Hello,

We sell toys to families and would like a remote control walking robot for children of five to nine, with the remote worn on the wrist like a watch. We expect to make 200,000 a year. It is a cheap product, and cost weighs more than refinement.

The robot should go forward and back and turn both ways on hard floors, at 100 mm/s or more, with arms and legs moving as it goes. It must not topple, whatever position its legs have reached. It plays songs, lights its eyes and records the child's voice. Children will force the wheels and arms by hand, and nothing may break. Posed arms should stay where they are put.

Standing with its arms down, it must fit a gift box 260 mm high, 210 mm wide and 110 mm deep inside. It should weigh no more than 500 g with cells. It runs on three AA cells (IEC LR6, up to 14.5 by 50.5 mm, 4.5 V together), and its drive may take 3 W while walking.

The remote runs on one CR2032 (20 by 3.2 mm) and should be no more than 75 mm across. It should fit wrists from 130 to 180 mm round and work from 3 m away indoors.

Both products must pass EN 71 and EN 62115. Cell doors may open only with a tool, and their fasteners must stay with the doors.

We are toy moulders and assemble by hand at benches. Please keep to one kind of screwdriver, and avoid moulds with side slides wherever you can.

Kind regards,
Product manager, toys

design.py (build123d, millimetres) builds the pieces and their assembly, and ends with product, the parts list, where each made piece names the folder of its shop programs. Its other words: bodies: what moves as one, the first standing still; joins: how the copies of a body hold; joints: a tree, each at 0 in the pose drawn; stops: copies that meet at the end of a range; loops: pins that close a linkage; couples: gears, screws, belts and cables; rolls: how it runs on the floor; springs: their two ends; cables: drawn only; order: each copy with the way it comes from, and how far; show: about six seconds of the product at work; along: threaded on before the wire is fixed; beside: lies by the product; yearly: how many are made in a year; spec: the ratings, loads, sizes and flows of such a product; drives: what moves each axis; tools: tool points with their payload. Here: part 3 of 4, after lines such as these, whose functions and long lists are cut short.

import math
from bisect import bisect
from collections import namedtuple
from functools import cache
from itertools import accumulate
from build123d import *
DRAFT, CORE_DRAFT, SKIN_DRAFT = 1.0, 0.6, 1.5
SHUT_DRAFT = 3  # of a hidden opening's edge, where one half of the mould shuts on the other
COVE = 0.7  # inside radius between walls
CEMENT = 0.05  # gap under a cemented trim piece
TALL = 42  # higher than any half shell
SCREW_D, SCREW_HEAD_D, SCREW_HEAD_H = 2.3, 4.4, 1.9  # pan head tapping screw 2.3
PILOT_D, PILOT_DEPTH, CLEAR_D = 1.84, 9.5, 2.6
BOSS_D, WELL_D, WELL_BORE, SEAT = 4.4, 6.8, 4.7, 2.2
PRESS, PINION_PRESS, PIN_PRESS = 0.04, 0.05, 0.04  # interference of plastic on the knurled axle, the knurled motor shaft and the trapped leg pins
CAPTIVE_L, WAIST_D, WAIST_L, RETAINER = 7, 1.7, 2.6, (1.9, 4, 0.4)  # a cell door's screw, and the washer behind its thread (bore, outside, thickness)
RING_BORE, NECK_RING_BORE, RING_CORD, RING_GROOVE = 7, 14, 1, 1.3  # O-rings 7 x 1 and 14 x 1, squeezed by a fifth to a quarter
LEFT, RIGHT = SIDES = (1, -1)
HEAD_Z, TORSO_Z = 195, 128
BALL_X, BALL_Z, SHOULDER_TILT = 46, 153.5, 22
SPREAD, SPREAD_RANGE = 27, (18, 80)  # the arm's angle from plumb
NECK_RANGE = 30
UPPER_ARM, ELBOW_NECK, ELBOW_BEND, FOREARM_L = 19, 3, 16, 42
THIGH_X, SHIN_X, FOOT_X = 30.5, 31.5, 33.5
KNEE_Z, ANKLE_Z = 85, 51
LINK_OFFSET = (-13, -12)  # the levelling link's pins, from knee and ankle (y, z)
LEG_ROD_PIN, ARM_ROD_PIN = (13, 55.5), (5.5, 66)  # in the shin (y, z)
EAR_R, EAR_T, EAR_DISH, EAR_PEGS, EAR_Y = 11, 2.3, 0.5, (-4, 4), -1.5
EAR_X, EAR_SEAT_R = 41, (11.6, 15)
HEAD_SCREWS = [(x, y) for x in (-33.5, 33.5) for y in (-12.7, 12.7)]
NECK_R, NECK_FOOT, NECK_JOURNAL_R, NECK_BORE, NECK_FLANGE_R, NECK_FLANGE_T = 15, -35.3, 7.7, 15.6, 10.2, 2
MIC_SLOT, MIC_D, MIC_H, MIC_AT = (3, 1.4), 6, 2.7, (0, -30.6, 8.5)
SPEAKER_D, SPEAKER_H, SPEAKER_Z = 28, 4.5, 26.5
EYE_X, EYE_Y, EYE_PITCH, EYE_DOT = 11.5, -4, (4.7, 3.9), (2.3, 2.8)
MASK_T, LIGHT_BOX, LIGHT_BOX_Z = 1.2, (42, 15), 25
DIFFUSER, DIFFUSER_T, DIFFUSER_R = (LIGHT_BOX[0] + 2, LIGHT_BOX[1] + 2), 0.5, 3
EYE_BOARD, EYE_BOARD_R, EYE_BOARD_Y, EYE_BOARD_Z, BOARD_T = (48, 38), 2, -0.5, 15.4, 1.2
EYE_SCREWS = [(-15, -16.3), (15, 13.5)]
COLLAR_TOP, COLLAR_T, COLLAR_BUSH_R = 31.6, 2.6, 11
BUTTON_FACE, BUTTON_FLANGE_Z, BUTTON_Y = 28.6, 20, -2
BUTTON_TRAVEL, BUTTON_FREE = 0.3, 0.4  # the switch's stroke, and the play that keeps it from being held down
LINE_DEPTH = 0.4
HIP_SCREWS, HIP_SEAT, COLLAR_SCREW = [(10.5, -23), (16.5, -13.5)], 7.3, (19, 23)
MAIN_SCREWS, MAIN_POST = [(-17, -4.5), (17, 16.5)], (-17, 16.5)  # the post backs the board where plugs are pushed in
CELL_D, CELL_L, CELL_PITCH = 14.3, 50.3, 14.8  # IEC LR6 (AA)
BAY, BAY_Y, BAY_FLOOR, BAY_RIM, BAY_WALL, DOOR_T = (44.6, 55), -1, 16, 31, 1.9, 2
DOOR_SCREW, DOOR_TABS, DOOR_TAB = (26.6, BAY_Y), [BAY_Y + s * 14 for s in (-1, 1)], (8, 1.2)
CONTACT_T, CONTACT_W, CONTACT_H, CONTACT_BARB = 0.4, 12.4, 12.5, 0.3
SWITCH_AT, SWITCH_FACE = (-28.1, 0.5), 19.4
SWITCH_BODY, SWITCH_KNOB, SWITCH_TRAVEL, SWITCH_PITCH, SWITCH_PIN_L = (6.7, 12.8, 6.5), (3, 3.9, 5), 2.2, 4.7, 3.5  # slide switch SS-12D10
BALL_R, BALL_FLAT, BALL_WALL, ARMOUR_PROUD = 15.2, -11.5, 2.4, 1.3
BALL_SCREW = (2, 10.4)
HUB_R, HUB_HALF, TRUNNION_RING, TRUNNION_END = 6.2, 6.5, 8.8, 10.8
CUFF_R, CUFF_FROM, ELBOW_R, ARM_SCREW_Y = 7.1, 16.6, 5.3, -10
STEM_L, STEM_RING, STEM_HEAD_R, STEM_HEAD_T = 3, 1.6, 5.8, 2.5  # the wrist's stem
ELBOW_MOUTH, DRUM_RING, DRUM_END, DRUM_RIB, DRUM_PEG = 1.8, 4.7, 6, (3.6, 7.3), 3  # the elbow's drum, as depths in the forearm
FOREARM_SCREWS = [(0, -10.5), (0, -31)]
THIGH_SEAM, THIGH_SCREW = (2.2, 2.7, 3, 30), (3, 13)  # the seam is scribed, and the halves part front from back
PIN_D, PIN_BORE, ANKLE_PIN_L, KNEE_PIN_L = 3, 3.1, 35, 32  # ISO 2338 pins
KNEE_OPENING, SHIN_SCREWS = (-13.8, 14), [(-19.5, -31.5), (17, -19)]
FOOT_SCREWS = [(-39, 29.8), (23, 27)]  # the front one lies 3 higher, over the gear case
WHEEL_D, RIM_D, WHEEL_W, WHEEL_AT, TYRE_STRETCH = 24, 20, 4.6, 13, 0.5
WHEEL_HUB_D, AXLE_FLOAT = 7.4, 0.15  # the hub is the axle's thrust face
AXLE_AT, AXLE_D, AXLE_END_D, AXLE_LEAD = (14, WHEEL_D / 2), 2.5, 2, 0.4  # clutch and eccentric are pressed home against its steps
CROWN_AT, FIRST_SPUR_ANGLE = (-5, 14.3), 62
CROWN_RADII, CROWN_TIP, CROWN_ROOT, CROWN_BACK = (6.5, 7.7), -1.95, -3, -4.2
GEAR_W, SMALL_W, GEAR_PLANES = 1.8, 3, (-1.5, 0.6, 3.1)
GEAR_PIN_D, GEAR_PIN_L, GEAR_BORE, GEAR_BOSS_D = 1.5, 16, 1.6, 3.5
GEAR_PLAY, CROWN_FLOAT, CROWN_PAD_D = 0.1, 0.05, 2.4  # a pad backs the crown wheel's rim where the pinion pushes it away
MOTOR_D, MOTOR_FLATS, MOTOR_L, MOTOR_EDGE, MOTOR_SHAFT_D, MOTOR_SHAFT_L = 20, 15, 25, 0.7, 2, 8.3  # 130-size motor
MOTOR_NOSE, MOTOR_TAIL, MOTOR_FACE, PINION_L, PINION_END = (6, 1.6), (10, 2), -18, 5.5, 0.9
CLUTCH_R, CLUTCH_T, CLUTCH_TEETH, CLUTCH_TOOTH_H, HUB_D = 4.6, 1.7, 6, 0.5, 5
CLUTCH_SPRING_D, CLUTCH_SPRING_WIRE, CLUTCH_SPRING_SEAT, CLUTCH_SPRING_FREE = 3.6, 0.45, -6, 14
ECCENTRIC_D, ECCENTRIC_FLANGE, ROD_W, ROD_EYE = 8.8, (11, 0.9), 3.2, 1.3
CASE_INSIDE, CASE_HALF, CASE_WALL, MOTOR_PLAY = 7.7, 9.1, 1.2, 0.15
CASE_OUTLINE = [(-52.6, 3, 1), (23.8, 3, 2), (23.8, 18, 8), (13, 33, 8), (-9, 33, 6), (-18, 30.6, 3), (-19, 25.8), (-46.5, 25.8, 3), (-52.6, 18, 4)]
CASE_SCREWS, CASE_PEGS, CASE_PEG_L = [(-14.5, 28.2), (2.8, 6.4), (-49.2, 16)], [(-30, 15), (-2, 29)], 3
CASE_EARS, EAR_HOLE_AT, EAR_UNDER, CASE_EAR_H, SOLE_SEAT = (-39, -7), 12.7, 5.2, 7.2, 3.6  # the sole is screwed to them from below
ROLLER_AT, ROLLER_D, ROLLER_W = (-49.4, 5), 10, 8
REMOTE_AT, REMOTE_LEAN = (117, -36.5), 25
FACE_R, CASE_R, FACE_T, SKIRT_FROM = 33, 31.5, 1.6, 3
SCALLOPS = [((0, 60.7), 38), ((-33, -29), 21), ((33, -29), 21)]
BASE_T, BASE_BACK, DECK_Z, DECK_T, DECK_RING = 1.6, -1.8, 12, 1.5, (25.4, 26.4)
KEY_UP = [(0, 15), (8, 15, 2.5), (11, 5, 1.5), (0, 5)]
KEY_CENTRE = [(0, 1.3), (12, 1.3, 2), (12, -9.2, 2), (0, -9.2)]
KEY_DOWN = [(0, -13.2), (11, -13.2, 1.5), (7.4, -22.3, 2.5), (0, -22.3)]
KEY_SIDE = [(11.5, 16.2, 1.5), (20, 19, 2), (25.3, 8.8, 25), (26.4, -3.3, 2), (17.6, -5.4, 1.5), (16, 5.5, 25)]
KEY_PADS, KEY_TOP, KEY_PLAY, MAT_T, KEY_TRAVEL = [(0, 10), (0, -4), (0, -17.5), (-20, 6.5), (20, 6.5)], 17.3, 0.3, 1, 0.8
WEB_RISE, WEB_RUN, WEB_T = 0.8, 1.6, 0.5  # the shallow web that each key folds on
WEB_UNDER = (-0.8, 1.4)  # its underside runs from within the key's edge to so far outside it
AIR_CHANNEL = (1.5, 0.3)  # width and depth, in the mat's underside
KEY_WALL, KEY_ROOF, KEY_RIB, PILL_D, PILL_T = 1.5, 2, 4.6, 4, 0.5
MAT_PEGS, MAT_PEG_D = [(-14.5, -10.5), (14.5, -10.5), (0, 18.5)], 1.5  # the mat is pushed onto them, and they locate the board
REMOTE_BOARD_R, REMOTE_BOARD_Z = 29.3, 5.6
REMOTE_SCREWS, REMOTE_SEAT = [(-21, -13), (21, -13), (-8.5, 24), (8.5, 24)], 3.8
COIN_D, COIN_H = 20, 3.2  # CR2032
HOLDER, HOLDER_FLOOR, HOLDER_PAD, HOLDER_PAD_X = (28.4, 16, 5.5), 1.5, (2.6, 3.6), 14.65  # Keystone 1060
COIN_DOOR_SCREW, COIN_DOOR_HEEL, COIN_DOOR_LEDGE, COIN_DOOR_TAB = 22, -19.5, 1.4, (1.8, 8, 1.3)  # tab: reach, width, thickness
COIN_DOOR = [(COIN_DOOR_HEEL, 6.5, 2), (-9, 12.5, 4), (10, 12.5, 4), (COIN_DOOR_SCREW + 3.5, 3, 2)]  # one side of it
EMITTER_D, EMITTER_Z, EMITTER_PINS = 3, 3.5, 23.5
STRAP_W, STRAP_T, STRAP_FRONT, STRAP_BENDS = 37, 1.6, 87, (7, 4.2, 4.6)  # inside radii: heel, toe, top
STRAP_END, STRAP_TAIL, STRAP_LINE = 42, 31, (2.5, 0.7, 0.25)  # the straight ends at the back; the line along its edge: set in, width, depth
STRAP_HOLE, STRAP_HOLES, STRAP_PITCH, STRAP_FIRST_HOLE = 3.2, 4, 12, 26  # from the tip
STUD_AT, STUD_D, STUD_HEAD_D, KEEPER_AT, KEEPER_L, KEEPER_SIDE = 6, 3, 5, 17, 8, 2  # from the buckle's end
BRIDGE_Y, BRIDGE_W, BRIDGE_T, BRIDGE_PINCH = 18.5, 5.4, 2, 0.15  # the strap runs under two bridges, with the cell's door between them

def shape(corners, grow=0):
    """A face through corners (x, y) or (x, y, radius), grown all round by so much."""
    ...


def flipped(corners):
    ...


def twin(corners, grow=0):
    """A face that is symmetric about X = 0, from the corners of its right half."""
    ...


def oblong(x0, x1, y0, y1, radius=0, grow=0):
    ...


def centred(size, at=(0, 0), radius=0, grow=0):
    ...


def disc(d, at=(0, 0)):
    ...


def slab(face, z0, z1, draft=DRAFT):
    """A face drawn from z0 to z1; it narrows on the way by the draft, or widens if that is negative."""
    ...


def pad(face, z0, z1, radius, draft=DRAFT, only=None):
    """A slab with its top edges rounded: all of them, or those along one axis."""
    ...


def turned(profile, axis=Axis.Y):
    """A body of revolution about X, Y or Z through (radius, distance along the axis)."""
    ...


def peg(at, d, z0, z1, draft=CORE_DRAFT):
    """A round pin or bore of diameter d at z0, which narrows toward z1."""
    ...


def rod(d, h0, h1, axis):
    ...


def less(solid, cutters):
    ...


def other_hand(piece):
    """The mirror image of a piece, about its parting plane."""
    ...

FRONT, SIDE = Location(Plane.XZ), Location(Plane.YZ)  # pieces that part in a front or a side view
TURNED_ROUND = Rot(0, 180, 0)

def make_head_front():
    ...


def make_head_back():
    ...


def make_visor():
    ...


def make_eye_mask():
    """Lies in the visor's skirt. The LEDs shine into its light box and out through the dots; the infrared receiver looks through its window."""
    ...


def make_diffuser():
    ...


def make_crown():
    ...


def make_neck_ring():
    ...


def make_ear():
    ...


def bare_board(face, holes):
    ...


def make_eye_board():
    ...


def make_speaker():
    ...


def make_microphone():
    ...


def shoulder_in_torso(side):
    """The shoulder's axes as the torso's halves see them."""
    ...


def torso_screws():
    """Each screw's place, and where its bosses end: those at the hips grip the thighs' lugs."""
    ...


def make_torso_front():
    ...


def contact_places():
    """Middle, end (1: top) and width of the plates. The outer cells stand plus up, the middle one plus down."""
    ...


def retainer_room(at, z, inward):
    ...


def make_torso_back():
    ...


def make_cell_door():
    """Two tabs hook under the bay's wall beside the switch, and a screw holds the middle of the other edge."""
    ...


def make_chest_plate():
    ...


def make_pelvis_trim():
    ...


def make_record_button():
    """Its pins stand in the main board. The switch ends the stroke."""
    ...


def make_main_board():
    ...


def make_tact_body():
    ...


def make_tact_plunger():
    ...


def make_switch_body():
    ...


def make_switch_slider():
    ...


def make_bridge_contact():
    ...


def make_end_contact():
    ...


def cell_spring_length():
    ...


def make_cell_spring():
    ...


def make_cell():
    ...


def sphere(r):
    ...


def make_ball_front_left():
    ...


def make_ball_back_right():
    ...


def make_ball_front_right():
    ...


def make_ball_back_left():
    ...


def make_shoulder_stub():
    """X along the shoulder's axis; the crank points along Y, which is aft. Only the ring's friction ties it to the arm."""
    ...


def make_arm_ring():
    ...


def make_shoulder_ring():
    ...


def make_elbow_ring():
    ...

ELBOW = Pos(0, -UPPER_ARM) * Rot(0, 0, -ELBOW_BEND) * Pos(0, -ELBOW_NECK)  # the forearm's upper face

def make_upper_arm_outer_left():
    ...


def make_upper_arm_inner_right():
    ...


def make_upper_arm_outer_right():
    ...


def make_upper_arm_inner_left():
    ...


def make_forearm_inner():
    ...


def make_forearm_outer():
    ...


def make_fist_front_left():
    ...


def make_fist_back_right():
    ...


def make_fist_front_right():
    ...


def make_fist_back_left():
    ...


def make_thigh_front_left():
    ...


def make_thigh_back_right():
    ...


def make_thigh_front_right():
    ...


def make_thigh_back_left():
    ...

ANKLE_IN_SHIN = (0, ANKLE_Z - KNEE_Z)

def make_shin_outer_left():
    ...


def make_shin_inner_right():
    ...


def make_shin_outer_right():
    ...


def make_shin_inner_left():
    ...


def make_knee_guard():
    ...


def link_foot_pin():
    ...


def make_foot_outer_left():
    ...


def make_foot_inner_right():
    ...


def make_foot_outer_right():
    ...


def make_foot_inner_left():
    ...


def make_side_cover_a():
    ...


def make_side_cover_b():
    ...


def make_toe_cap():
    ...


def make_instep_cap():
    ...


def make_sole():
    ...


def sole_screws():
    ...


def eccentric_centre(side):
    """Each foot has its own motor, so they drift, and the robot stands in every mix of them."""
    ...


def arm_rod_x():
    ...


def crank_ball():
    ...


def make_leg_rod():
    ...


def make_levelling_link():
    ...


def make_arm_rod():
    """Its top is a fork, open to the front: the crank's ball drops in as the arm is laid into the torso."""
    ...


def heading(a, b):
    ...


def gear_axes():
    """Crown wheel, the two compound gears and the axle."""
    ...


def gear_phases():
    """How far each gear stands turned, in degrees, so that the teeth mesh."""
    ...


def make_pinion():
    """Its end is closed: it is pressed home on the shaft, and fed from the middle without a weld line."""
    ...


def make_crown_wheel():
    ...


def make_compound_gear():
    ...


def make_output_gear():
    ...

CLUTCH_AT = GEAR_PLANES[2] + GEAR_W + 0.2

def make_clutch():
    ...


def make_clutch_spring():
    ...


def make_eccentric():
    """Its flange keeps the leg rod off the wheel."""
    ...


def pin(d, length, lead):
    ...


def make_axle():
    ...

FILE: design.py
def make_wheel():
    r, half, hub = RIM_D / 2, WHEEL_W / 2, CASE_HALF + AXLE_FLOAT - WHEEL_AT - WHEEL_W / 2
    bore, face = (AXLE_END_D - PRESS) / 2, WHEEL_HUB_D / 2
    with BuildPart() as wheel:
        add(turned([(bore, hub + 0.3), (bore + 0.3, hub), (face, hub), (face + 0.1, -0.8), (r - 1.5, -0.8), (r - 1.4, -half), (r, -half), (r, -0.7), (r + 0.6, -0.7), (r + 0.6, 0.7),
                    (r, 0.7), (r, half), (r - 1.4, half), (r - 1.5, 0.8), (2.8, 0.8), (2.7, half), (bore + 0.3, half), (bore, half - 0.3)], Axis.Z))
    return wheel.part


def make_tyre():
    r, half, tread = (RIM_D - TYRE_STRETCH) / 2, WHEEL_W / 2, WHEEL_D / 2
    with BuildPart() as tyre:
        add(turned([(r, -half), (tread - 0.5, -half), (tread, 0.5 - half), (tread, half - 0.5), (tread - 0.5, half), (r, half), (r, 0.7), (r + 0.7, 0.7), (r + 0.7, -0.7), (r, -0.7)], Axis.Z))
    return tyre.part


def make_roller():
    r, half, bore = ROLLER_D / 2, ROLLER_W / 2, GEAR_PIN_D / 2 + 0.1
    side = [(bore, half), (2.1, half), (2.2, 0.7), (r - 1.5, 0.7), (r - 1.4, half - 0.3), (r - 0.3, half - 0.3)]
    with BuildPart() as roller:
        add(turned([*side, (r, 0), *((x, -z) for x, z in side[::-1]), (bore - 0.04, 0)], Axis.Z))
    return roller.part


MOTOR_IN_CASE = Pos(MOTOR_FACE, CROWN_AT[1]) * Rot(0, 90, 0) * Rot(0, 0, 90)


def make_motor_can():
    with BuildPart() as can:
        with BuildSketch():
            Circle(MOTOR_D / 2)
            Rectangle(MOTOR_D, MOTOR_FLATS, mode=Mode.INTERSECT)
        extrude(amount=-MOTOR_L)
        fillet(can.edges().filter_by(Plane.XY), MOTOR_EDGE)
        add([rod(MOTOR_NOSE[0], 0, MOTOR_NOSE[1], Axis.Z), rod(MOTOR_TAIL[0], -MOTOR_L, -MOTOR_L - MOTOR_TAIL[1], Axis.Z)])
        add(rod(MOTOR_SHAFT_D + 0.06, -MOTOR_L, MOTOR_NOSE[1], Axis.Z), mode=Mode.SUBTRACT)
    return can.part


def make_motor_shaft():
    with BuildPart() as shaft:
        add(rod(MOTOR_SHAFT_D, 0.05 - MOTOR_L, MOTOR_SHAFT_L, Axis.Z))
    return shaft.part


def case_notches():
    """Openings in the rim: for the roller, under the output gear, and for the motor's leads."""
    rear = MOTOR_FACE - MOTOR_L
    return [slab(oblong(-56, ROLLER_AT[0] + ROLLER_D / 2 + 0.3, 0, ROLLER_D + 0.4), 0, ROLLER_W / 2 + 0.15, SHUT_DRAFT),
            slab(oblong(AXLE_AT[0] - 4, AXLE_AT[0] + 4, 0, 5), 0, 6, SHUT_DRAFT),
            slab(oblong(rear + 0.5, rear + 13, 23, 27), 0, 1.6)]


def ear_pilots():
    return [Pos(x, 0, EAR_HOLE_AT) * rod(PILOT_D, EAR_UNDER - 1, EAR_UNDER + CASE_EAR_H + 0.1, Axis.Y) for x in CASE_EARS]


def case_half(clutch_side):
    """The half on the clutch's side takes the screws' heads; the other has their pilot holes."""
    first, second, _ = GEAR_PLANES
    faces = [first + GEAR_W + 0.2, first + GEAR_W + SMALL_W, second + GEAR_W + SMALL_W] if clutch_side else [CROWN_FLOAT - 0.1 - CROWN_BACK, -first, -second]
    rear = MOTOR_FACE - MOTOR_L
    motor = Pos(0, CROWN_AT[1])
    ribs = ((MOTOR_FACE + 0.05, MOTOR_FACE + 1.35, MOTOR_NOSE[0]), (rear - 1.35, rear - 0.05, MOTOR_TAIL[0]))
    cradle = slab(oblong(ribs[1][0], ribs[0][1], 0, TALL), CASE_INSIDE, 0, CORE_DRAFT)
    bays = (slab(shape(CASE_OUTLINE, -CASE_WALL), 0, CASE_INSIDE, CORE_DRAFT) - cradle).solids()  # for the roller and for the gears
    on_rib = lambda edge: any(x0 - 0.1 < edge.center().X < x1 + 0.1 for x0, x1, _ in ribs)
    with BuildPart() as half:
        add(pad(shape(CASE_OUTLINE), 0, CASE_HALF, COVE, CORE_DRAFT))
        add(motor * pad(oblong(rear, MOTOR_FACE, -MOTOR_D / 2, MOTOR_D / 2, MOTOR_EDGE, MOTOR_PLAY), 0, CASE_INSIDE, CASE_WALL / 2, CORE_DRAFT), mode=Mode.SUBTRACT)
        for bay in bays:
            corners = [*bay.faces().sort_by(Axis.Z)[-1].edges(), *bay.edges().filter_by(Axis.Z, tolerance=3).filter_by(on_rib)]
            add(bay.fillet(CASE_WALL / 2, corners), mode=Mode.SUBTRACT)
        add(peg((ribs[0][1] + 0.5, CASE_SCREWS[0][1] + 1.2), 1.6, 0, CASE_INSIDE + 0.1, 0))  # fills the corner ahead of the upper boss
        for x0, x1, d in ribs:
            add(motor * rod(d + 0.05, x0 - 1, x1 + 1, Axis.X), mode=Mode.SUBTRACT)
        for at, z in [*zip(gear_axes(), faces), (ROLLER_AT, ROLLER_W / 2 + 0.05)]:
            add(peg(at, GEAR_BOSS_D, z + 0.1, CASE_INSIDE + 0.1, -CORE_DRAFT))
            add(peg(at, GEAR_PIN_D + 0.02, GEAR_PIN_L / 2 + 0.1, z, -CORE_DRAFT), mode=Mode.SUBTRACT)
        add(peg(AXLE_AT, HUB_D + 2.6, CLUTCH_AT + CLUTCH_T + 0.1, CASE_INSIDE + 0.1, -CORE_DRAFT))
        add(peg(AXLE_AT, HUB_D + GEAR_PLAY, 5, TALL, 0), mode=Mode.SUBTRACT)
        if not clutch_side:
            add(peg((CROWN_AT[0] - sum(CROWN_RADII) / 2, CROWN_AT[1]), CROWN_PAD_D, CROWN_FLOAT - CROWN_BACK, CASE_INSIDE + 0.1, -CORE_DRAFT))
        for at in CASE_SCREWS:
            add(peg(at, BOSS_D + 0.4, 0, CASE_INSIDE + 0.1, -CORE_DRAFT))
            if clutch_side:
                add(peg(at, CLEAR_D + 0.1, 0, CASE_HALF), mode=Mode.SUBTRACT)
            else:
                add(peg(at, PILOT_D, 0, CASE_INSIDE), mode=Mode.SUBTRACT)
        add([peg(at, PIN_D, CASE_HALF, CASE_HALF + CASE_PEG_L) for at in CASE_PEGS])
        for x in CASE_EARS:
            add(pad(oblong(x - BOSS_D / 2, x + BOSS_D / 2, EAR_UNDER, EAR_UNDER + CASE_EAR_H), CASE_HALF, EAR_HOLE_AT + BOSS_D / 2, 2, CORE_DRAFT, Axis.Y))
        add(ear_pilots(), mode=Mode.SUBTRACT)
        add(case_notches(), mode=Mode.SUBTRACT)
    return half.part


def make_gear_case_lid():
    return case_half(True)


def make_gear_case_tray():
    return other_hand(case_half(False))


# ======== Wristwatch remote
def keys(play=0):
    return [twin(KEY_UP, play), twin(KEY_CENTRE, play), twin(KEY_DOWN, play), shape(flipped(KEY_SIDE), play), shape(KEY_SIDE, play)]


def face_outline(inset):
    return less(disc(2 * (FACE_R - inset)), [disc(2 * (r + inset), at) for at, r in SCALLOPS]).face()


def make_remote_face():
    under = DECK_Z + DECK_T + CEMENT
    top = under + FACE_T
    with BuildPart() as face:
        add(turned([(0, under), (CASE_R + 0.05, under), (CASE_R + 0.16, SKIRT_FROM), (FACE_R, SKIRT_FROM), (FACE_R - 0.2, top - 1), (FACE_R - 1.2, top), (0, top)], Axis.Z))
        fillet(face.edges().filter_by(GeomType.CIRCLE).group_by(Axis.Z)[1], COVE)
        add([peg(at, 2 * r, SKIRT_FROM, top, -DRAFT) for at, r in SCALLOPS], mode=Mode.SUBTRACT)
        extrude(Pos(0, 0, top) * (face_outline(2.4) - face_outline(3.4)), LINE_DEPTH, dir=(0, 0, -1), mode=Mode.SUBTRACT)
        add([slab(key, under, top, 0) for key in keys(KEY_PLAY)], mode=Mode.SUBTRACT)
    return face.part


def emitter_notch():
    return Pos(0, 0, EMITTER_Z) * rod(EMITTER_D + 0.4, CASE_R - 4, CASE_R + 1, Axis.Y) + slab(centred((EMITTER_D + 0.4, 5), (0, CASE_R - 1.5)), EMITTER_Z, BASE_T, 0)


def make_remote_case():
    top, board = DECK_Z + DECK_T, REMOTE_BOARD_Z + BOARD_T
    with BuildPart() as case:
        add(turned([(0, top), (CASE_R - 3, top), (CASE_R - 2.6, top - 0.5), (CASE_R - 0.8, top - 0.5), (CASE_R - 0.15, top - 1.2), (CASE_R, BASE_T),
                    (CASE_R - 1.5, BASE_T), (CASE_R - 1.7, DECK_Z - 0.5), (CASE_R - 3.2, DECK_Z - 0.5), (CASE_R - 3.6, DECK_Z), (0, DECK_Z)], Axis.Z))
        fillet(case.edges().filter_by(GeomType.CIRCLE).group_by(Axis.Z)[1].sort_by(SortBy.RADIUS)[-1], COVE)
        add(rod(2 * DECK_RING[1], top - LINE_DEPTH, top, Axis.Z) - rod(2 * DECK_RING[0], 0, top, Axis.Z), mode=Mode.SUBTRACT)
        add(slab(oblong(-0.7, 0.7, CASE_R - 4, CASE_R - 1), top - 0.6, top + 0.1))
        add(Pos(0, CASE_R - 4, top - 1) * (sphere(2.2) & slab(disc(6), 0, 3, 0)))
        for at in REMOTE_SCREWS:
            add(peg(at, BOSS_D, board, DECK_Z, -CORE_DRAFT))
            add(peg(at, PILOT_D, board, DECK_Z + 0.2), mode=Mode.SUBTRACT)
        for at in MAT_PEGS:
            add([peg(at, MAT_PEG_D + 1, board + MAT_T, DECK_Z, -DRAFT), peg(at, MAT_PEG_D, board + MAT_T, REMOTE_BOARD_Z, 0)])
        add([slab(key, DECK_Z - 1, top, 0) for key in keys(KEY_PLAY)], mode=Mode.SUBTRACT)
        add(emitter_notch(), mode=Mode.SUBTRACT)
    return case.part


def strap_tunnel(y0, y1):
    return slab(oblong(-STRAP_W / 2 - 0.1, STRAP_W / 2 + 0.1, y0, y1), BASE_BACK, BASE_BACK - STRAP_T + BRIDGE_PINCH, 0)


def coin_door_outline(grow=0, slide=0):
    side = [(x + slide * (x > 0), y, r) for x, y, r in COIN_DOOR]
    return shape(side + [(x, -y, r) for x, y, r in side[::-1]], grow)


def coin_door_recess():
    """Longer than the door by its tab, which slides under the floor."""
    return slab(coin_door_outline(0.15, COIN_DOOR_TAB[0]), 0, BASE_BACK, -DRAFT)


def make_remote_base():
    """The strap is threaded under its bridges, which pinch it; the coin cell's door lies flush in its back, under the strap."""
    lip, (reach, width, _) = CASE_R - 1.65, COIN_DOOR_TAB
    with BuildPart() as base:
        add(turned([(0, BASE_BACK), (CASE_R - 0.8, BASE_BACK), (CASE_R + 0.05, BASE_BACK + 0.8), (CASE_R, BASE_T), (lip, BASE_T), (lip - 0.03, BASE_T + 1.4), (lip - 1.1, BASE_T + 1.4), (lip - 1.2, 0), (0, 0)], Axis.Z))
        add(emitter_notch(), mode=Mode.SUBTRACT)
        add(slab(coin_door_outline(1.5, reach), 0, COIN_DOOR_LEDGE))
        add([peg(at, WELL_D, 0, REMOTE_BOARD_Z) for at in REMOTE_SCREWS])
        add(peg((COIN_DOOR_SCREW, 0), BOSS_D + 0.6, COIN_DOOR_LEDGE, REMOTE_BOARD_Z))
        for y in (-BRIDGE_Y, BRIDGE_Y):
            add(slab(centred((STRAP_W + 0.2 + 2 * BRIDGE_T, BRIDGE_W), (0, y)), BASE_BACK, BASE_BACK - STRAP_T - BRIDGE_T) - strap_tunnel(-CASE_R, CASE_R))
        add([coin_door_recess(), slab(centred(HOLDER, grow=0.4), 0, COIN_DOOR_LEDGE, 0), peg((0, 0), COIN_D + 2, 0, COIN_DOOR_LEDGE, 0)], mode=Mode.SUBTRACT)
        add(slab(oblong(COIN_DOOR_HEEL - reach - 0.5, 0, -width / 2 - 0.2, width / 2 + 0.2), 0, COIN_DOOR_LEDGE, 0), mode=Mode.SUBTRACT)
        for at in REMOTE_SCREWS:
            add([peg(at, WELL_BORE, REMOTE_SEAT, BASE_BACK, -CORE_DRAFT), peg(at, CLEAR_D, 0, REMOTE_BOARD_Z, 0)], mode=Mode.SUBTRACT)
        add([peg((COIN_DOOR_SCREW, 0), PILOT_D, 0, REMOTE_BOARD_Z + 0.1), retainer_room((COIN_DOOR_SCREW, 0), 0, 1)], mode=Mode.SUBTRACT)
    return base.part


def make_coin_door():
    reach, width, thickness = COIN_DOOR_TAB
    with BuildPart() as door:
        add(slab(coin_door_outline(), 0, BASE_BACK))
        add(slab(oblong(COIN_DOOR_HEEL - reach, COIN_DOOR_HEEL + 2.5, -width / 2, width / 2), 0, thickness))
        with Locations((COIN_DOOR_SCREW, 0)):
            Hole(CLEAR_D / 2)
    return door.part


def web_z(out, depth):
    """The height so far outside a key's edge, and so deep under its web's upper face."""
    return MAT_T + WEB_RISE * (1 - out / WEB_RUN) - depth * math.hypot(1, WEB_RISE / WEB_RUN)


def key_skirts(inner, outer, depth=0):
    """What lies under each key: straight up from the board, then narrowing along the web."""
    levels = [(0, outer), (web_z(outer, depth), outer), (web_z(inner, depth), inner)]
    rims = zip(*([(Pos(0, 0, z) * key).outer_wire() for key in keys(out)] for z, out in levels))
    return [Solid.make_loft(list(wires), ruled=True) for wires in rims]


def key_hollows(grow=0):
    """Each key is cored out on both sides of the rib that carries its pill."""
    ribs = [centred((20, KEY_RIB) if x else (KEY_RIB, 20), (x, y), grow=-grow) for x, y in KEY_PADS]
    top = KEY_TOP - REMOTE_BOARD_Z - BOARD_T - KEY_ROOF + grow
    return [slab(end, web_z(WEB_UNDER[0], WEB_T), top, CORE_DRAFT) for key, rib in zip(keys(grow - KEY_WALL), ribs) for end in (key - rib).faces()]


def air_channels(grow=0):
    """They join the rooms under the five keys, and lead out to the mat's rim."""
    half, depth = AIR_CHANNEL[0] / 2 + grow, AIR_CHANNEL[1] + grow
    (_, y), (x, _) = KEY_PADS[0], KEY_PADS[-1]
    return [slab(oblong(-x, x, y - half, y + half), 0, depth), slab(oblong(-half, half, -REMOTE_BOARD_R - 1, y), 0, depth)]


def make_key_mat():
    """Each key folds on a thin web. Its conductive pill is laid into the mould, and cured onto the key's post."""
    top = KEY_TOP - REMOTE_BOARD_Z - BOARD_T
    with BuildPart() as mat:
        with BuildSketch():
            Circle(REMOTE_BOARD_R)
            with Locations(*REMOTE_SCREWS):
                Circle(BOSS_D / 2 + 0.2, mode=Mode.SUBTRACT)
            with Locations(*MAT_PEGS):
                Circle(MAT_PEG_D / 2 - 0.1, mode=Mode.SUBTRACT)
            with Locations((0, EMITTER_PINS)):
                SlotOverall(6, 3, mode=Mode.SUBTRACT)
        extrude(amount=MAT_T)
        add(key_skirts(0, WEB_RUN))
        add([pad(key, MAT_T + WEB_RISE, top, 0.7, CORE_DRAFT) for key in keys()])
        add(key_skirts(*WEB_UNDER, WEB_T), mode=Mode.SUBTRACT)
        add(key_hollows(), mode=Mode.SUBTRACT)
        add(air_channels(), mode=Mode.SUBTRACT)
        add([peg(at, PILL_D, KEY_TRAVEL + PILL_T, MAT_T + WEB_RISE, 0) for at in KEY_PADS])
    return mat.part


def make_key_pill():
    with BuildPart() as part:
        Cylinder(PILL_D / 2, PILL_T, align=(Align.CENTER, Align.CENTER, Align.MIN))
    return part.part


def make_remote_board():
    return bare_board(less(disc(2 * REMOTE_BOARD_R), [disc(MAT_PEG_D + 0.2, at) for at in MAT_PEGS]), REMOTE_SCREWS)


def make_coin_holder():
    """Z runs from the board to the two barbs that keep the cell on the holder's own springs."""
    face, r, top = HOLDER_FLOOR + COIN_H, COIN_D / 2 + 0.05, HOLDER[2]
    with BuildPart() as holder:
        Box(*HOLDER, align=(Align.CENTER, Align.CENTER, Align.MIN))
        add(turned([(0, HOLDER_FLOOR), (r, HOLDER_FLOOR), (r, top), (0, top)], Axis.Z), mode=Mode.SUBTRACT)
        with Locations(Rot(0, 0, 90), Rot(0, 0, -90)):
            add(SIDE * slab(shape([(r + 0.5, face), (r + 0.5, top), (r, top), (r - 0.4, face + 0.3), (r - 0.4, face)]), -1.5, 1.5, 0))
        with Locations((-HOLDER_PAD_X, 0), (HOLDER_PAD_X, 0)):
            Box(HOLDER_PAD[0] - 0.4, HOLDER_PAD[1] - 0.4, 0.25, align=(Align.CENTER, Align.CENTER, Align.MIN))
    return holder.part


def make_coin_cell():
    with BuildPart() as cell:
        add(turned([(0, 0), (COIN_D / 2, 0), (COIN_D / 2, COIN_H - 0.6), (COIN_D / 2 - 1.2, COIN_H - 0.3), (COIN_D / 2 - 1.4, COIN_H), (0, COIN_H)], Axis.Z))
    return cell.part


def strap_top():
    """The centre of the strap's top bend, from where its front bend leaves the floor."""
    _, toe, top = STRAP_BENDS
    lean = math.radians(REMOTE_LEAN)
    return (top - toe) * math.cos(lean) + STRAP_FRONT * math.sin(lean), toe + STRAP_T - (top - toe) * math.sin(lean) + STRAP_FRONT * math.cos(lean)


def strap_runs():
    """From the buckle over the top, down the front, along the floor and up the back: length on the outside, and the outside radius of a bend."""
    heel, toe, top = (r + STRAP_T for r in STRAP_BENDS)
    bend = lambda angle, r: (math.radians(angle) * r, r)
    return [(STRAP_END, 0), bend(180 - REMOTE_LEAN, top), (STRAP_FRONT, 0), bend(90 + REMOTE_LEAN, toe), (strap_top()[0] + top - heel, 0), bend(90, heel), (STRAP_TAIL, 0)]


def on_strap(along):
    """A place on the strap's outside, so far from the buckle's end: X runs along it, and Y into it."""
    x, y = strap_top()
    at = Pos(x + STRAP_BENDS[2] + STRAP_T, y - STRAP_END) * Rot(0, 0, 90)
    for length, r in strap_runs():
        step = max(min(along, length), 0)
        at *= Pos(0, r) * Rot(0, 0, math.degrees(step / r)) * Pos(0, -r) if r else Pos(step, 0)
        along -= length
    return at


def strap_band(depth, z0, z1, first=0):
    """The outer layer of the strap between two heights, from the run numbered first up to the tail."""
    ends = [0, *accumulate(length for length, _ in strap_runs()[:-1])][first:]
    at = lambda along, inward: (on_strap(along) * Pos(0, inward, z0)).position
    edges = [Edge.make_line(at(along, 0), at(along, depth)) for along in (ends[0], ends[-1])]
    for start, end, (_, r) in zip(ends, ends[1:], strap_runs()[first:]):
        for inward in (0, depth):
            points = [at(along, inward) for along in (start, (start + end) / 2, end)]
            edges.append(Edge.make_three_point_arc(*points) if r else Edge.make_line(*points[::2]))
    return Solid.extrude(Face(Wire(edges)), (0, 0, z1 - z0))


def strap_tip(inset):
    """The tail's pointed arch, from its root."""
    half, length, nose = STRAP_W / 2 - inset, STRAP_TAIL - inset, 5 - inset
    corner = Vector(length - nose * 0.4, nose * 0.8)
    side = Edge.make_spline([(0, half), corner], [(1, 0), (0.6, -0.45)])
    return Face(Wire([side, Edge.make_three_point_arc(corner, (length, 0), (corner.X, -corner.Y)), side.mirror(Plane.XZ), Edge.make_line((0, -half), (0, half))]))


def keeper_room(beyond=0):
    """The tail's way under the keeper, and the window below it."""
    return on_strap(KEEPER_AT) * slab(oblong(0, KEEPER_L, -STRAP_T - 0.3, STRAP_T + beyond), -STRAP_W / 2 - 0.2, STRAP_W / 2 + 0.2, 0)


def strap_holes(grow=0):
    first, half = sum(length for length, _ in strap_runs()) - STRAP_FIRST_HOLE, STRAP_HOLE / 2 + grow
    return [on_strap(first - k * STRAP_PITCH) * slab(oblong(-half, half, -STRAP_T, 2 * STRAP_T), -half, half, 0) for k in range(STRAP_HOLES)]


def make_strap():
    """One moulding with its stud and keeper; X aft, Y up."""
    half, total, (inset, width, depth) = STRAP_W / 2, sum(length for length, _ in strap_runs()), STRAP_LINE
    wide, neck = half + 0.2 + KEEPER_SIDE, -STRAP_T - 0.1
    buckle = [(0, wide, 2), (KEEPER_AT + KEEPER_L + 2, wide, 8), (STRAP_END - 2, half - 0.5)]
    flat = lambda along, face, thickness: on_strap(along) * Solid.extrude(Plane.XZ * face, (0, thickness, 0))
    with BuildPart() as strap:
        add(strap_band(STRAP_T, -half, half))
        add([flat(0, shape(buckle + [(x, -y, *r) for x, y, *r in buckle[::-1]]), STRAP_T), flat(total - STRAP_TAIL, strap_tip(0), STRAP_T)])
        add(flat(KEEPER_AT, oblong(0, KEEPER_L, -wide, wide), -2 * STRAP_T - 0.3))
        add(on_strap(STUD_AT) * turned([(0, 0), (STUD_D / 2, 0), (STUD_D / 2, neck), (STUD_HEAD_D / 2, neck), (STUD_HEAD_D / 2, neck - 0.6), (1, neck - 1.6), (0, neck - 1.6)]))
        add(keeper_room(), mode=Mode.SUBTRACT)
        for s in (-1, 1):
            add(strap_band(depth, *sorted((s * (half - inset), s * (half - inset - width))), 1), mode=Mode.SUBTRACT)
        add(flat(total - STRAP_TAIL, strap_tip(inset) - strap_tip(inset + width), depth), mode=Mode.SUBTRACT)
        add(strap_holes(), mode=Mode.SUBTRACT)
    return strap.part


# ======== Standard parts
def screw(length, waist=0):
    head, r = SCREW_HEAD_D / 2, SCREW_D / 2
    shank = [(0.7, -length), (r, 0.6 - length), (r, -waist), (WAIST_D / 2, -waist), (WAIST_D / 2, 0)] if waist else [(0.25, -length), (r, 0.8 * SCREW_D - length), (r, 0)]
    with BuildPart() as part:
        add(turned([(0, -length), *shank, (head, 0), (head, 1.1), (head - 0.75, SCREW_HEAD_H), (0, SCREW_HEAD_H)], Axis.Z))
        with Locations((0, 0, SCREW_HEAD_H)), PolarLocations(0, 2, angular_range=180):
            Box(2.4, 0.5, 2, mode=Mode.SUBTRACT)
    return part.part


def make_short_screw():
    return screw(6)


def make_screw():
    return screw(8)


def make_long_screw():
    return screw(14)


def make_hip_screw():
    return screw(16)


def make_captive_screw():
    return screw(CAPTIVE_L, WAIST_L)


def make_retainer():
    """The screw is driven through it once; from then on it lies behind the thread, and keeps the screw in its door."""
    bore, outside, thickness = RETAINER
    with BuildPart() as washer:
        Cylinder(outside / 2, thickness, align=(Align.CENTER, Align.CENTER, Align.MIN))
        Hole(bore / 2)
    return washer.part


def make_ankle_pin():
    return pin(PIN_D, ANKLE_PIN_L, 0.3)


def make_knee_pin():
    return pin(PIN_D, KNEE_PIN_L, 0.3)


def make_gear_pin():
    return pin(GEAR_PIN_D, GEAR_PIN_L, 0.2)


# ======== Where the pieces stand. Copies in pairs: first the robot's left, then its right
OVER = Rot(180, 0, 0)
AT_HEAD, AT_TORSO = Pos(0, 0, HEAD_Z) * FRONT, Pos(0, 0, TORSO_Z) * FRONT
AT_NAPE, AT_BACK = AT_HEAD * TURNED_ROUND, AT_TORSO * TURNED_ROUND
AT_STRAP = Pos(*REMOTE_AT) * SIDE
AT_REMOTE = Pos(*REMOTE_AT, STRAP_BENDS[1] + STRAP_T) * Rot(90 - REMOTE_LEAN, 0, 0) * Pos(0, STRAP_FRONT / 2 + 1, STRAP_BENDS[1] + STRAP_T - BASE_BACK)


def at_ball(s):
    return AT_TORSO * shoulder_in_torso(s)


def at_upper_arm(s):
    return Pos(s * BALL_X, 0, BALL_Z) * Rot(0, -s * SPREAD, 0) * SIDE


def at_forearm(s):
    return at_upper_arm(s) * ELBOW


def at_fist(s):
    return at_forearm(s) * Pos(0, -FOREARM_L) * Rot(0, -s * 90, 0)


def at_thigh(s):
    return Pos(s * THIGH_X, 0, KNEE_Z) * FRONT * Rot(0, 90 - s * 90, 0)


def at_shin(s):
    return Pos(s * SHIN_X, 0, KNEE_Z) * SIDE


def at_foot(s):
    return Pos(s * FOOT_X, 0, 0) * SIDE


def outward(s):
    """Turns a half whose Z is to point outward on that side."""
    return Rot(0, 90 - s * 90, 0)


def from_inside(s, at):
    """A screw in the well of a limb's inner half."""
    return Pos(*at) * outward(-s) * Pos(0, 0, SEAT)


def at_gear(s, k, z=0):
    return at_foot(s) * Pos(*gear_axes()[k], z) * Rot(0, 0, gear_phases()[k])


def at_rod(x, start, end):
    return Pos(x, *start) * SIDE * Rot(0, 0, math.degrees(heading(start, end)) - 90)


def leg_rod_x(s):
    return s * FOOT_X - (CASE_HALF + AXLE_FLOAT + WHEEL_AT - ECCENTRIC_FLANGE[1]) / 2


def at_wheel(s, end):
    return at_foot(s) * Pos(*AXLE_AT, end * (WHEEL_AT + WHEEL_W / 2))


def at_cell(k):
    end = -1 if k == 0 else 1
    return AT_BACK * Pos(k * CELL_PITCH, BAY_Y, BAY_FLOOR + CELL_D / 2 + 0.1) * Rot(-90 * end, 0, 0) * Pos(0, 0, CONTACT_T - BAY[1] / 2)


def at_contact(x, end):
    return AT_BACK * Pos(x, BAY_Y + end * (BAY[1] / 2 - CONTACT_T / 2), BAY_FLOOR) * Rot(90, 0, 0) * Rot(0, 90 - end * 90, 0) * Pos(0, 0, -CONTACT_T / 2)


def spot(place, *at):
    return list((place * Pos(*at)).position)


def way(place, *along):
    return list((place * Pos(*along)).position - place.position)


if __name__ == "__main__":
    ear, key_pill, captive_screw, retainer = make_ear(), make_key_pill(), make_captive_screw(), make_retainer()
    shoulder_ring, elbow_ring = make_shoulder_ring(), make_elbow_ring()
    cell, cell_spring, bridge, end_contact = make_cell(), make_cell_spring(), make_bridge_contact(), make_end_contact()
    stub, arm_ring, forearm_inner, forearm_outer = make_shoulder_stub(), make_arm_ring(), make_forearm_inner(), make_forearm_outer()
    guard, cover_a, cover_b, toe_cap, instep_cap, sole = make_knee_guard(), make_side_cover_a(), make_side_cover_b(), make_toe_cap(), make_instep_cap(), make_sole()
    leg_rod, levelling_link, arm_rod = make_leg_rod(), make_levelling_link(), make_arm_rod()
    lid, tray, can, shaft, pinion = make_gear_case_lid(), make_gear_case_tray(), make_motor_can(), make_motor_shaft(), make_pinion()
    crown_wheel, compound, output, clutch, clutch_spring = make_crown_wheel(), make_compound_gear(), make_output_gear(), make_clutch(), make_clutch_spring()
    eccentric, axle, wheel, tyre, roller = make_eccentric(), make_axle(), make_wheel(), make_tyre(), make_roller()
    short_screw, shell_screw, long_screw, hip_screw = make_short_screw(), make_screw(), make_long_screw(), make_hip_screw()
    knee_pin, ankle_pin, gear_pin = make_knee_pin(), make_ankle_pin(), make_gear_pin()
    at_tact = AT_TORSO * Pos(0, BUTTON_Y, BOARD_T)
    at_switch = AT_BACK * Pos(*SWITCH_AT, SWITCH_FACE)
    link_top, link_foot = (LINK_OFFSET[0], KNEE_Z + LINK_OFFSET[1]), link_foot_pin()
    assembly = Compound(children=[
        AT_TORSO * make_torso_front(),  # Torso front-1
        AT_BACK * make_torso_back(),  # Torso back-1
        AT_TORSO * make_chest_plate(),  # Chest plate-1
        AT_TORSO * make_pelvis_trim(),  # Pelvis trim-1
        AT_TORSO * make_record_button(),  # Record button-1
        AT_TORSO * make_main_board(),  # Main board-1
        at_tact * make_tact_body(),  # Record switch-1
        at_tact * make_tact_plunger(),  # Record switch plunger-1
        at_switch * make_switch_body(),  # Power switch-1
        at_switch * Pos(0, SWITCH_TRAVEL / 2) * make_switch_slider(),  # Power switch slider-1
        AT_BACK * Pos(0, 0, BAY_RIM) * make_cell_door(),  # Cell door-1
        *[at_contact(x, end) * bridge for x, end, _ in contact_places()[:2]],  # Bridge contact
        *[at_contact(x, end) * end_contact for x, end, _ in contact_places()[2:]],  # End contact
        *[at_cell(k) * cell_spring for k in (-1, 0, 1)],  # Cell spring
        *[at_cell(k) * Pos(0, 0, cell_spring_length()) * cell for k in (-1, 0, 1)],  # AA cell

        *[AT_TORSO * Pos(*at, BOARD_T) * shell_screw for at in MAIN_SCREWS],  # Board screw
        *[AT_BACK * Pos(*at, HIP_SEAT) * hip_screw for at, z in torso_screws() if z],  # Hip screw
        *[AT_BACK * Pos(*at, SEAT) * shell_screw for at, z in torso_screws() if not z],  # Collar screw
        AT_BACK * Pos(*DOOR_SCREW, BAY_RIM + DOOR_T) * captive_screw,  # Door screw-1
        AT_BACK * Pos(*DOOR_SCREW, BAY_RIM) * OVER * retainer,  # Retaining washer-1

        AT_HEAD * make_head_front(),  # Head front-1
        AT_NAPE * make_head_back(),  # Head back-1
        AT_HEAD * make_visor(),  # Visor-1
        AT_HEAD * make_eye_mask(),  # Eye mask-1
        AT_HEAD * Pos(0, EYE_Y, LIGHT_BOX_Z - DIFFUSER_T) * make_diffuser(),  # Diffuser-1
        AT_HEAD * Pos(0, 0, EYE_BOARD_Z) * make_eye_board(),  # Eye board-1
        AT_HEAD * Pos(*MIC_AT) * make_microphone(),  # Microphone-1
        AT_NAPE * Pos(0, 0, SPEAKER_Z) * make_speaker(),  # Speaker-1
        Pos(0, 0, HEAD_Z) * make_crown(),  # Crown patch-1
        *[AT_HEAD * Rot(0, s * 90, 0) * Pos(0, EAR_Y, EAR_X) * ear for s in SIDES],  # Ear
        *[AT_HEAD * Pos(*at, EYE_BOARD_Z) * OVER * shell_screw for at in EYE_SCREWS],  # Eye screw
        *[AT_NAPE * Pos(*at, SEAT) * shell_screw for at in HEAD_SCREWS],  # Head screw
        Pos(0, 0, HEAD_Z + NECK_FOOT - RING_GROOVE / 2) * make_neck_ring(),  # Neck ring-1

        *[at_ball(s) * Rot(-s * 90, 0, 0) * stub for s in SIDES],  # Shoulder stub
        *[at_ball(s) * Pos(BALL_FLAT + BALL_WALL / 2, 0) * Rot(0, 90, 0) * shoulder_ring for s in SIDES],  # Shoulder ring
        at_ball(LEFT) * make_ball_front_left(),  # Ball front left-1
        at_ball(LEFT) * make_ball_back_left(),  # Ball back left-1
        at_ball(RIGHT) * make_ball_front_right(),  # Ball front right-1
        at_ball(RIGHT) * make_ball_back_right(),  # Ball back right-1
        *[at_ball(s) * from_inside(s, BALL_SCREW) * shell_screw for s in SIDES],  # Ball screw
        at_upper_arm(LEFT) * make_upper_arm_outer_left(),  # Upper arm outer left-1
        at_upper_arm(LEFT) * make_upper_arm_inner_left(),  # Upper arm inner left-1
        at_upper_arm(RIGHT) * make_upper_arm_outer_right(),  # Upper arm outer right-1
        at_upper_arm(RIGHT) * make_upper_arm_inner_right(),  # Upper arm inner right-1
        *[at_upper_arm(s) * from_inside(s, (0, ARM_SCREW_Y)) * short_screw for s in SIDES],  # Upper arm screw
        *[at_upper_arm(s) * Pos(end * TRUNNION_RING, 0) * Rot(0, 90, 0) * arm_ring for s in SIDES for end in (-1, 1)],  # Trunnion ring
        *[at_forearm(s) * Pos(0, -DRUM_RING) * FRONT * elbow_ring for s in SIDES],  # Elbow ring
        *[at_fist(s) * Pos(0, STEM_RING) * FRONT * arm_ring for s in SIDES],  # Wrist ring
        *[at_forearm(s) * outward(s) * forearm_outer for s in SIDES],  # Forearm outer
        *[at_forearm(s) * outward(-s) * forearm_inner for s in SIDES],  # Forearm inner
        *[at_forearm(s) * from_inside(s, at) * shell_screw for s in SIDES for at in FOREARM_SCREWS],  # Forearm screw
        at_fist(LEFT) * make_fist_front_left(),  # Fist front left-1
        at_fist(LEFT) * make_fist_back_left(),  # Fist back left-1
        at_fist(RIGHT) * make_fist_front_right(),  # Fist front right-1
        at_fist(RIGHT) * make_fist_back_right(),  # Fist back right-1

        at_thigh(LEFT) * make_thigh_front_left(),  # Thigh front left-1
        at_thigh(LEFT) * make_thigh_back_left(),  # Thigh back left-1
        at_thigh(RIGHT) * make_thigh_front_right(),  # Thigh front right-1
        at_thigh(RIGHT) * make_thigh_back_right(),  # Thigh back right-1
        *[at_thigh(s) * from_inside(s, THIGH_SCREW) * shell_screw for s in SIDES],  # Thigh screw
        at_shin(LEFT) * make_shin_outer_left(),  # Shin outer left-1
        at_shin(LEFT) * make_shin_inner_left(),  # Shin inner left-1
        at_shin(RIGHT) * make_shin_outer_right(),  # Shin outer right-1
        at_shin(RIGHT) * make_shin_inner_right(),  # Shin inner right-1
        *[at_shin(s) * Rot(0, -90, 0) * guard for s in SIDES],  # Knee guard
        *[at_shin(s) * from_inside(s, at) * shell_screw for s in SIDES for at in SHIN_SCREWS],  # Shin screw
        *[at_shin(s) * Pos(0, 0, -KNEE_PIN_L / 2) * knee_pin for s in SIDES],  # Knee pin
        *[at_shin(s) * Pos(*ANKLE_IN_SHIN, -ANKLE_PIN_L / 2) * ankle_pin for s in SIDES],  # Ankle pin
        *[Pos(s * SHIN_X - KNEE_PIN_L / 2, *link_top) * SIDE * knee_pin for s in SIDES],  # Thigh pin
        *[at_rod(s * FOOT_X, link_foot, link_top) * levelling_link for s in SIDES],  # Levelling link
        *[at_rod(leg_rod_x(s), eccentric_centre(s), LEG_ROD_PIN) * leg_rod for s in SIDES],  # Leg rod
        *[at_rod(s * arm_rod_x(), ARM_ROD_PIN, crank_ball()) * arm_rod for s in SIDES],  # Arm rod
        at_foot(LEFT) * make_foot_outer_left(),  # Foot outer left-1
        at_foot(LEFT) * make_foot_inner_left(),  # Foot inner left-1
        at_foot(RIGHT) * make_foot_outer_right(),  # Foot outer right-1
        at_foot(RIGHT) * make_foot_inner_right(),  # Foot inner right-1
        *[at_foot(s) * from_inside(s, at) * shell_screw for s in SIDES for at in FOOT_SCREWS],  # Foot screw
        *[at_foot(s) * cover_a for s in SIDES],  # Side cover A
        *[at_foot(s) * cover_b for s in SIDES],  # Side cover B
        *[at_foot(s) * Rot(0, -90, 0) * toe_cap for s in SIDES],  # Toe cap
        *[Pos(s * FOOT_X, 0) * instep_cap for s in SIDES],  # Instep cap
        *[Pos(s * FOOT_X, 0) * sole for s in SIDES],  # Sole
        *[Pos(s * FOOT_X, 0) * Pos(*at, SOLE_SEAT) * OVER * shell_screw for s in SIDES for at in sole_screws()],  # Sole screw

        *[at_foot(s) * lid for s in SIDES],  # Gear case lid
        *[at_foot(s) * tray for s in SIDES],  # Gear case tray
        *[at_foot(s) * Pos(*at, CASE_HALF) * long_screw for s in SIDES for at in CASE_SCREWS],  # Gear case screw
        *[at_foot(s) * MOTOR_IN_CASE * can for s in SIDES],  # Motor
        *[at_foot(s) * MOTOR_IN_CASE * shaft for s in SIDES],  # Motor shaft
        *[at_foot(s) * MOTOR_IN_CASE * Pos(0, 0, MOTOR_SHAFT_L - PINION_L + PINION_END) * Rot(0, 0, -90) * pinion for s in SIDES],  # Pinion
        *[at_gear(s, 0) * crown_wheel for s in SIDES],  # Crown wheel
        *[at_gear(s, k, GEAR_PLANES[k - 1]) * compound for s in SIDES for k in (1, 2)],  # Compound gear
        *[at_foot(s) * Pos(*at, -GEAR_PIN_L / 2) * gear_pin for s in SIDES for at in [*gear_axes()[:3], ROLLER_AT]],  # Gear pin
        *[at_gear(s, 3, GEAR_PLANES[2]) * output for s in SIDES],  # Output gear
        *[at_gear(s, 3, CLUTCH_AT) * clutch for s in SIDES],  # Clutch
        *[at_gear(s, 3, CLUTCH_SPRING_SEAT) * clutch_spring for s in SIDES],  # Clutch spring
        *[at_gear(s, 3) * axle for s in SIDES],  # Axle
        *[at_foot(s) * Pos(*AXLE_AT) * Rot(0, 0, math.degrees(heading(AXLE_AT, eccentric_centre(s)))) * eccentric for s in SIDES],  # Eccentric
        *[at_wheel(s, end) * wheel for s in SIDES for end in (1, -1)],  # Wheel
        *[at_wheel(s, end) * tyre for s in SIDES for end in (1, -1)],  # Tyre
        *[at_foot(s) * Pos(*ROLLER_AT) * roller for s in SIDES],  # Roller

        AT_REMOTE * make_remote_face(),  # Remote face-1
        AT_REMOTE * make_remote_case(),  # Remote case-1
        AT_REMOTE * make_remote_base(),  # Remote base-1
        AT_REMOTE * Pos(0, 0, REMOTE_BOARD_Z) * make_remote_board(),  # Remote board-1
        AT_REMOTE * Pos(0, 0, REMOTE_BOARD_Z + BOARD_T) * make_key_mat(),  # Key mat-1
        *[AT_REMOTE * Pos(*at, REMOTE_BOARD_Z + BOARD_T + KEY_TRAVEL) * key_pill for at in KEY_PADS],  # Key pill
        AT_REMOTE * Pos(0, 0, REMOTE_BOARD_Z - HOLDER_FLOOR - COIN_H) * make_coin_cell(),  # Coin cell-1
        AT_REMOTE * Pos(0, 0, REMOTE_BOARD_Z) * OVER * make_coin_holder(),  # Coin holder-1
        AT_REMOTE * make_coin_door(),  # Coin door-1
        *[AT_REMOTE * Pos(*at, REMOTE_SEAT) * OVER * shell_screw for at in REMOTE_SCREWS],  # Remote screw
        AT_REMOTE * Pos(COIN_DOOR_SCREW, 0, BASE_BACK) * OVER * captive_screw,  # Coin door screw-1
        AT_REMOTE * Pos(COIN_DOOR_SCREW, 0) * retainer,  # Retaining washer-2
        AT_STRAP * make_strap(),  # Strap-1
    ])


WHITE, GREY, ORANGE, BLACK = "#f4f4f2 plastic", "#3c3c3f plastic", "#ec6a08 plastic", "#141415 plastic"
MOULDED = {
    ("ABS", WHITE): ["Torso front", "Torso back", "Cell door", "Head front", "Head back", "Remote case", "Remote base", "Coin door",
                     *(f"Thigh {half} {side}" for half in ("front", "back") for side in ("left", "right"))],
    ("ABS", BLACK): ["Chest plate", "Record button", "Eye mask"],
    ("ABS", GREY): ["Crown patch", "Forearm inner", "Forearm outer", "Sole",
                    *(f"{limb} {half} {side}" for limb in ("Upper arm", "Shin", "Foot") for half in ("inner", "outer") for side in ("left", "right"))],
    ("ABS", ORANGE): ["Pelvis trim", "Ear", "Knee guard", "Side cover A", "Side cover B", "Toe cap", "Instep cap", "Remote face",
                      *(f"{limb} {half} {side}" for limb in ("Ball", "Fist") for half in ("front", "back") for side in ("left", "right"))],
    ("ABS", "#d9d4c3 plastic"): ["Gear case lid", "Gear case tray"],
    ("acetal (POM)", "#f0ede2 plastic"): ["Shoulder stub", "Levelling link", "Leg rod", "Arm rod", "Pinion", "Crown wheel", "Compound gear", "Output gear", "Clutch", "Eccentric", "Roller"],
    ("PP", BLACK): ["Wheel"],
    ("TPE", "black rubber"): ["Tyre"],
    ("PC", "black tinted clear"): ["Visor"],
    ("silicone", "#77908a plastic"): ["Key mat"],
    ("silicone", "#3c3c3f rubber"): ["Strap"],
}
OTHERWISE_MADE = {
    ("FR4", "green"): ["Main board", "Remote board"],
    ("FR4", "black"): ["Eye board"],
    ("steel DC01", "nickel"): ["Bridge contact", "End contact"],
    ("spring steel", "nickel"): ["Cell spring"],
    ("spring steel", "steel"): ["Clutch spring"],
    ("cold-heading steel C10C", "nickel"): ["Axle"],
    ("PET", "#e01818 plastic"): ["Diffuser"],
}
BOUGHT = {
    "TAPPING 2.3x6": ["Upper arm screw"],
    "TAPPING 2.3x8": [f"{where} screw" for where in ("Board", "Collar", "Eye", "Head", "Ball", "Forearm", "Thigh", "Shin", "Foot", "Sole", "Remote")],
    "TAPPING 2.3x14": ["Gear case screw"], "TAPPING 2.3x16": ["Hip screw"],
    "ISO2338 3x32": ["Knee pin", "Thigh pin"], "ISO2338 3x35": ["Ankle pin"], "ISO2338 1.5x16": ["Gear pin"], "CELL AA": ["AA cell"],
    "ORING 7x1": ["Trunnion ring", "Wrist ring"], "ORING 11x1": ["Shoulder ring"], "ORING 12x1": ["Elbow ring"], "ORING 14x1": ["Neck ring"],
}
MOTOR = "brushed DC motor, 130 size, knurled shaft, 4.5 V 0.3 A 8000 rpm"
TACT, SLIDE = "tactile switch 6 x 6 x 13, 1.6 N, 12 V 50 mA", "slide switch SS-12D10, 3 A"
CAPTIVE = "captive tapping screw 2.3 x 7, pan head, waist 1.7 x 2.6"
UNITS = {
    "Motor": (MOTOR, "steel", "zinc steel", 16.2), "Motor shaft": (MOTOR, "steel", "steel", 0.8),
    "Record switch": (TACT, "PA6", "black plastic", 0.2), "Record switch plunger": (TACT, "PA6", "black plastic", 0.05),
    "Power switch": (SLIDE, "steel", "nickel", 1.5), "Power switch slider": (SLIDE, "PA6", "black plastic", 0.05),
    "Speaker": ("speaker 28 mm, 8 ohm 2 W", "steel", "zinc steel", 6), "Microphone": ("electret microphone 6 x 2.7, 3 V", "aluminium", "aluminium", 0.2),
    "Coin cell": ("CR2032 coin cell 3 V", "stainless steel", "nickel", 3), "Coin holder": ("CR2032 holder with spring contacts, Keystone 1060", "PA6", "black plastic", 1.2),
    "Key pill": ("conductive keypad pill 4 x 0.5, carbon-filled silicone, under 100 ohm", "silicone", "black rubber", 0.01),
    "Door screw": (CAPTIVE, "steel", "zinc steel", 0.3), "Coin door screw": (CAPTIVE, "steel", "zinc steel", 0.3),
    "Retaining washer": ("nylon retaining washer for captive screws, 1.9 x 4 x 0.4", "PA6", "white plastic", 0.01),
}
pieces = {name: {"folder": name.lower().replace(" ", "_"), "material": material, "finish": finish} for (material, finish), names in (MOULDED | OTHERWISE_MADE).items() for name in names}
pieces |= {name: {"bought": standard} for standard, names in BOUGHT.items() for name in names}
pieces["AA cell"]["grams"] = 23  # alkaline
pieces |= {name: {"bought": what, "material": material, "finish": finish, "grams": grams} for name, (what, material, finish, grams) in UNITS.items()}
pieces["Retaining washer"]["flexible"] = True
for name in ("Door screw", "Coin door screw"):
    pieces[name]["threads"] = [{"male": True, "d": SCREW_D, "pitch": -1, "from": [0, 0, -WAIST_L], "to": [0, 0, -CAPTIVE_L]}]

X, Y, Z = (1, 0, 0), (0, 1, 0), (0, 0, 1)
AHEAD, BELOW = (0, -1, 0), (0, 0, -1)
HAND = {LEFT: "left", RIGHT: "right"}


def numbered(name, count):
    return [f"{name}-{k + 1}" for k in range(count)]


def each(s, name, per_side=1):
    """The copies of a piece on one side. A handed piece has {} for its side in the name."""
    return [name.format(HAND[s]) + "-1"] if "{}" in name else numbered(name, 2 * per_side)[per_side * SIDES.index(s):][:per_side]


def one(s, name, k=0, per_side=1):
    return each(s, name, per_side)[k]


def all_of(s, *names):
    return [copy for name in names for copy in (each(s, *name) if isinstance(name, tuple) else each(s, name))]


def hinge(name, on, moves, at, axis, **more):
    return {"name": name, "type": "hinge", "on": on, "moves": moves, "at": list(at), "axis": list(axis), **more}


def put(copies, way_in=None, travel=40):
    step = {"put": [copies] if isinstance(copies, str) else copies}
    return step | {"from": list(way_in), "travel": travel} if way_in else step


def group(name, *steps):
    return {"group": name, "steps": list(steps)}


def back(vector):
    return [-v for v in vector]


EYE_PIECES = ["Visor-1", "Eye mask-1", "Diffuser-1", "Eye board-1", *numbered("Eye screw", 2)]
REMOTE = ["Remote face-1", "Remote case-1", "Remote base-1", "Remote board-1", "Key mat-1", "Coin cell-1", "Coin holder-1", "Coin door-1",
          *numbered("Key pill", 5), *numbered("Remote screw", 4), "Coin door screw-1", "Retaining washer-2", "Strap-1"]
bodies = {
    "frame": ["Torso front-1", "Torso back-1"],
    "head": ["Head front-1", "Head back-1", *EYE_PIECES, "Microphone-1", "Speaker-1", "Crown patch-1", *numbered("Ear", 2), *numbered("Head screw", 4), "Neck ring-1"],
    "button": ["Record button-1", "Record switch plunger-1"],  # the button only lies on the plunger, and floats alone in its play
    "power slider": ["Power switch slider-1"],
}
joints = [
    hinge("neck", "frame", "head", (0, 0, TORSO_Z + COLLAR_TOP - COLLAR_T / 2), Z, range=[-NECK_RANGE, NECK_RANGE], holds_by=["Neck ring-1", "Torso front-1"]),
    {"name": "record", "type": "slide", "on": "frame", "moves": "button", "at": spot(AT_TORSO, 0, BUTTON_Y, BUTTON_FLANGE_Z), "axis": Y, "range": [-BUTTON_FREE, BUTTON_TRAVEL],
     "holds_by": ["Record switch plunger-1", "Record switch-1"]},
    {"name": "power", "type": "slide", "on": "frame", "moves": "power slider", "at": spot(AT_BACK, *SWITCH_AT, SWITCH_FACE), "axis": Z, "range": [-SWITCH_TRAVEL, 0],
     "holds_by": ["Power switch slider-1", "Power switch-1"]},
]
stops = [{"joint": "neck", "at": end * NECK_RANGE, "between": ["Head back-1", "Torso back-1"]} for end in (-1, 1)]
stops += [{"joint": "record", "at": -BUTTON_FREE, "between": ["Record button-1", "Torso front-1"]}, {"joint": "record", "at": BUTTON_TRAVEL, "between": ["Record switch plunger-1", "Record switch-1"]}]
stops += [{"joint": "power", "at": at, "between": ["Power switch slider-1", "Power switch-1"]} for at in (-SWITCH_TRAVEL, 0)]
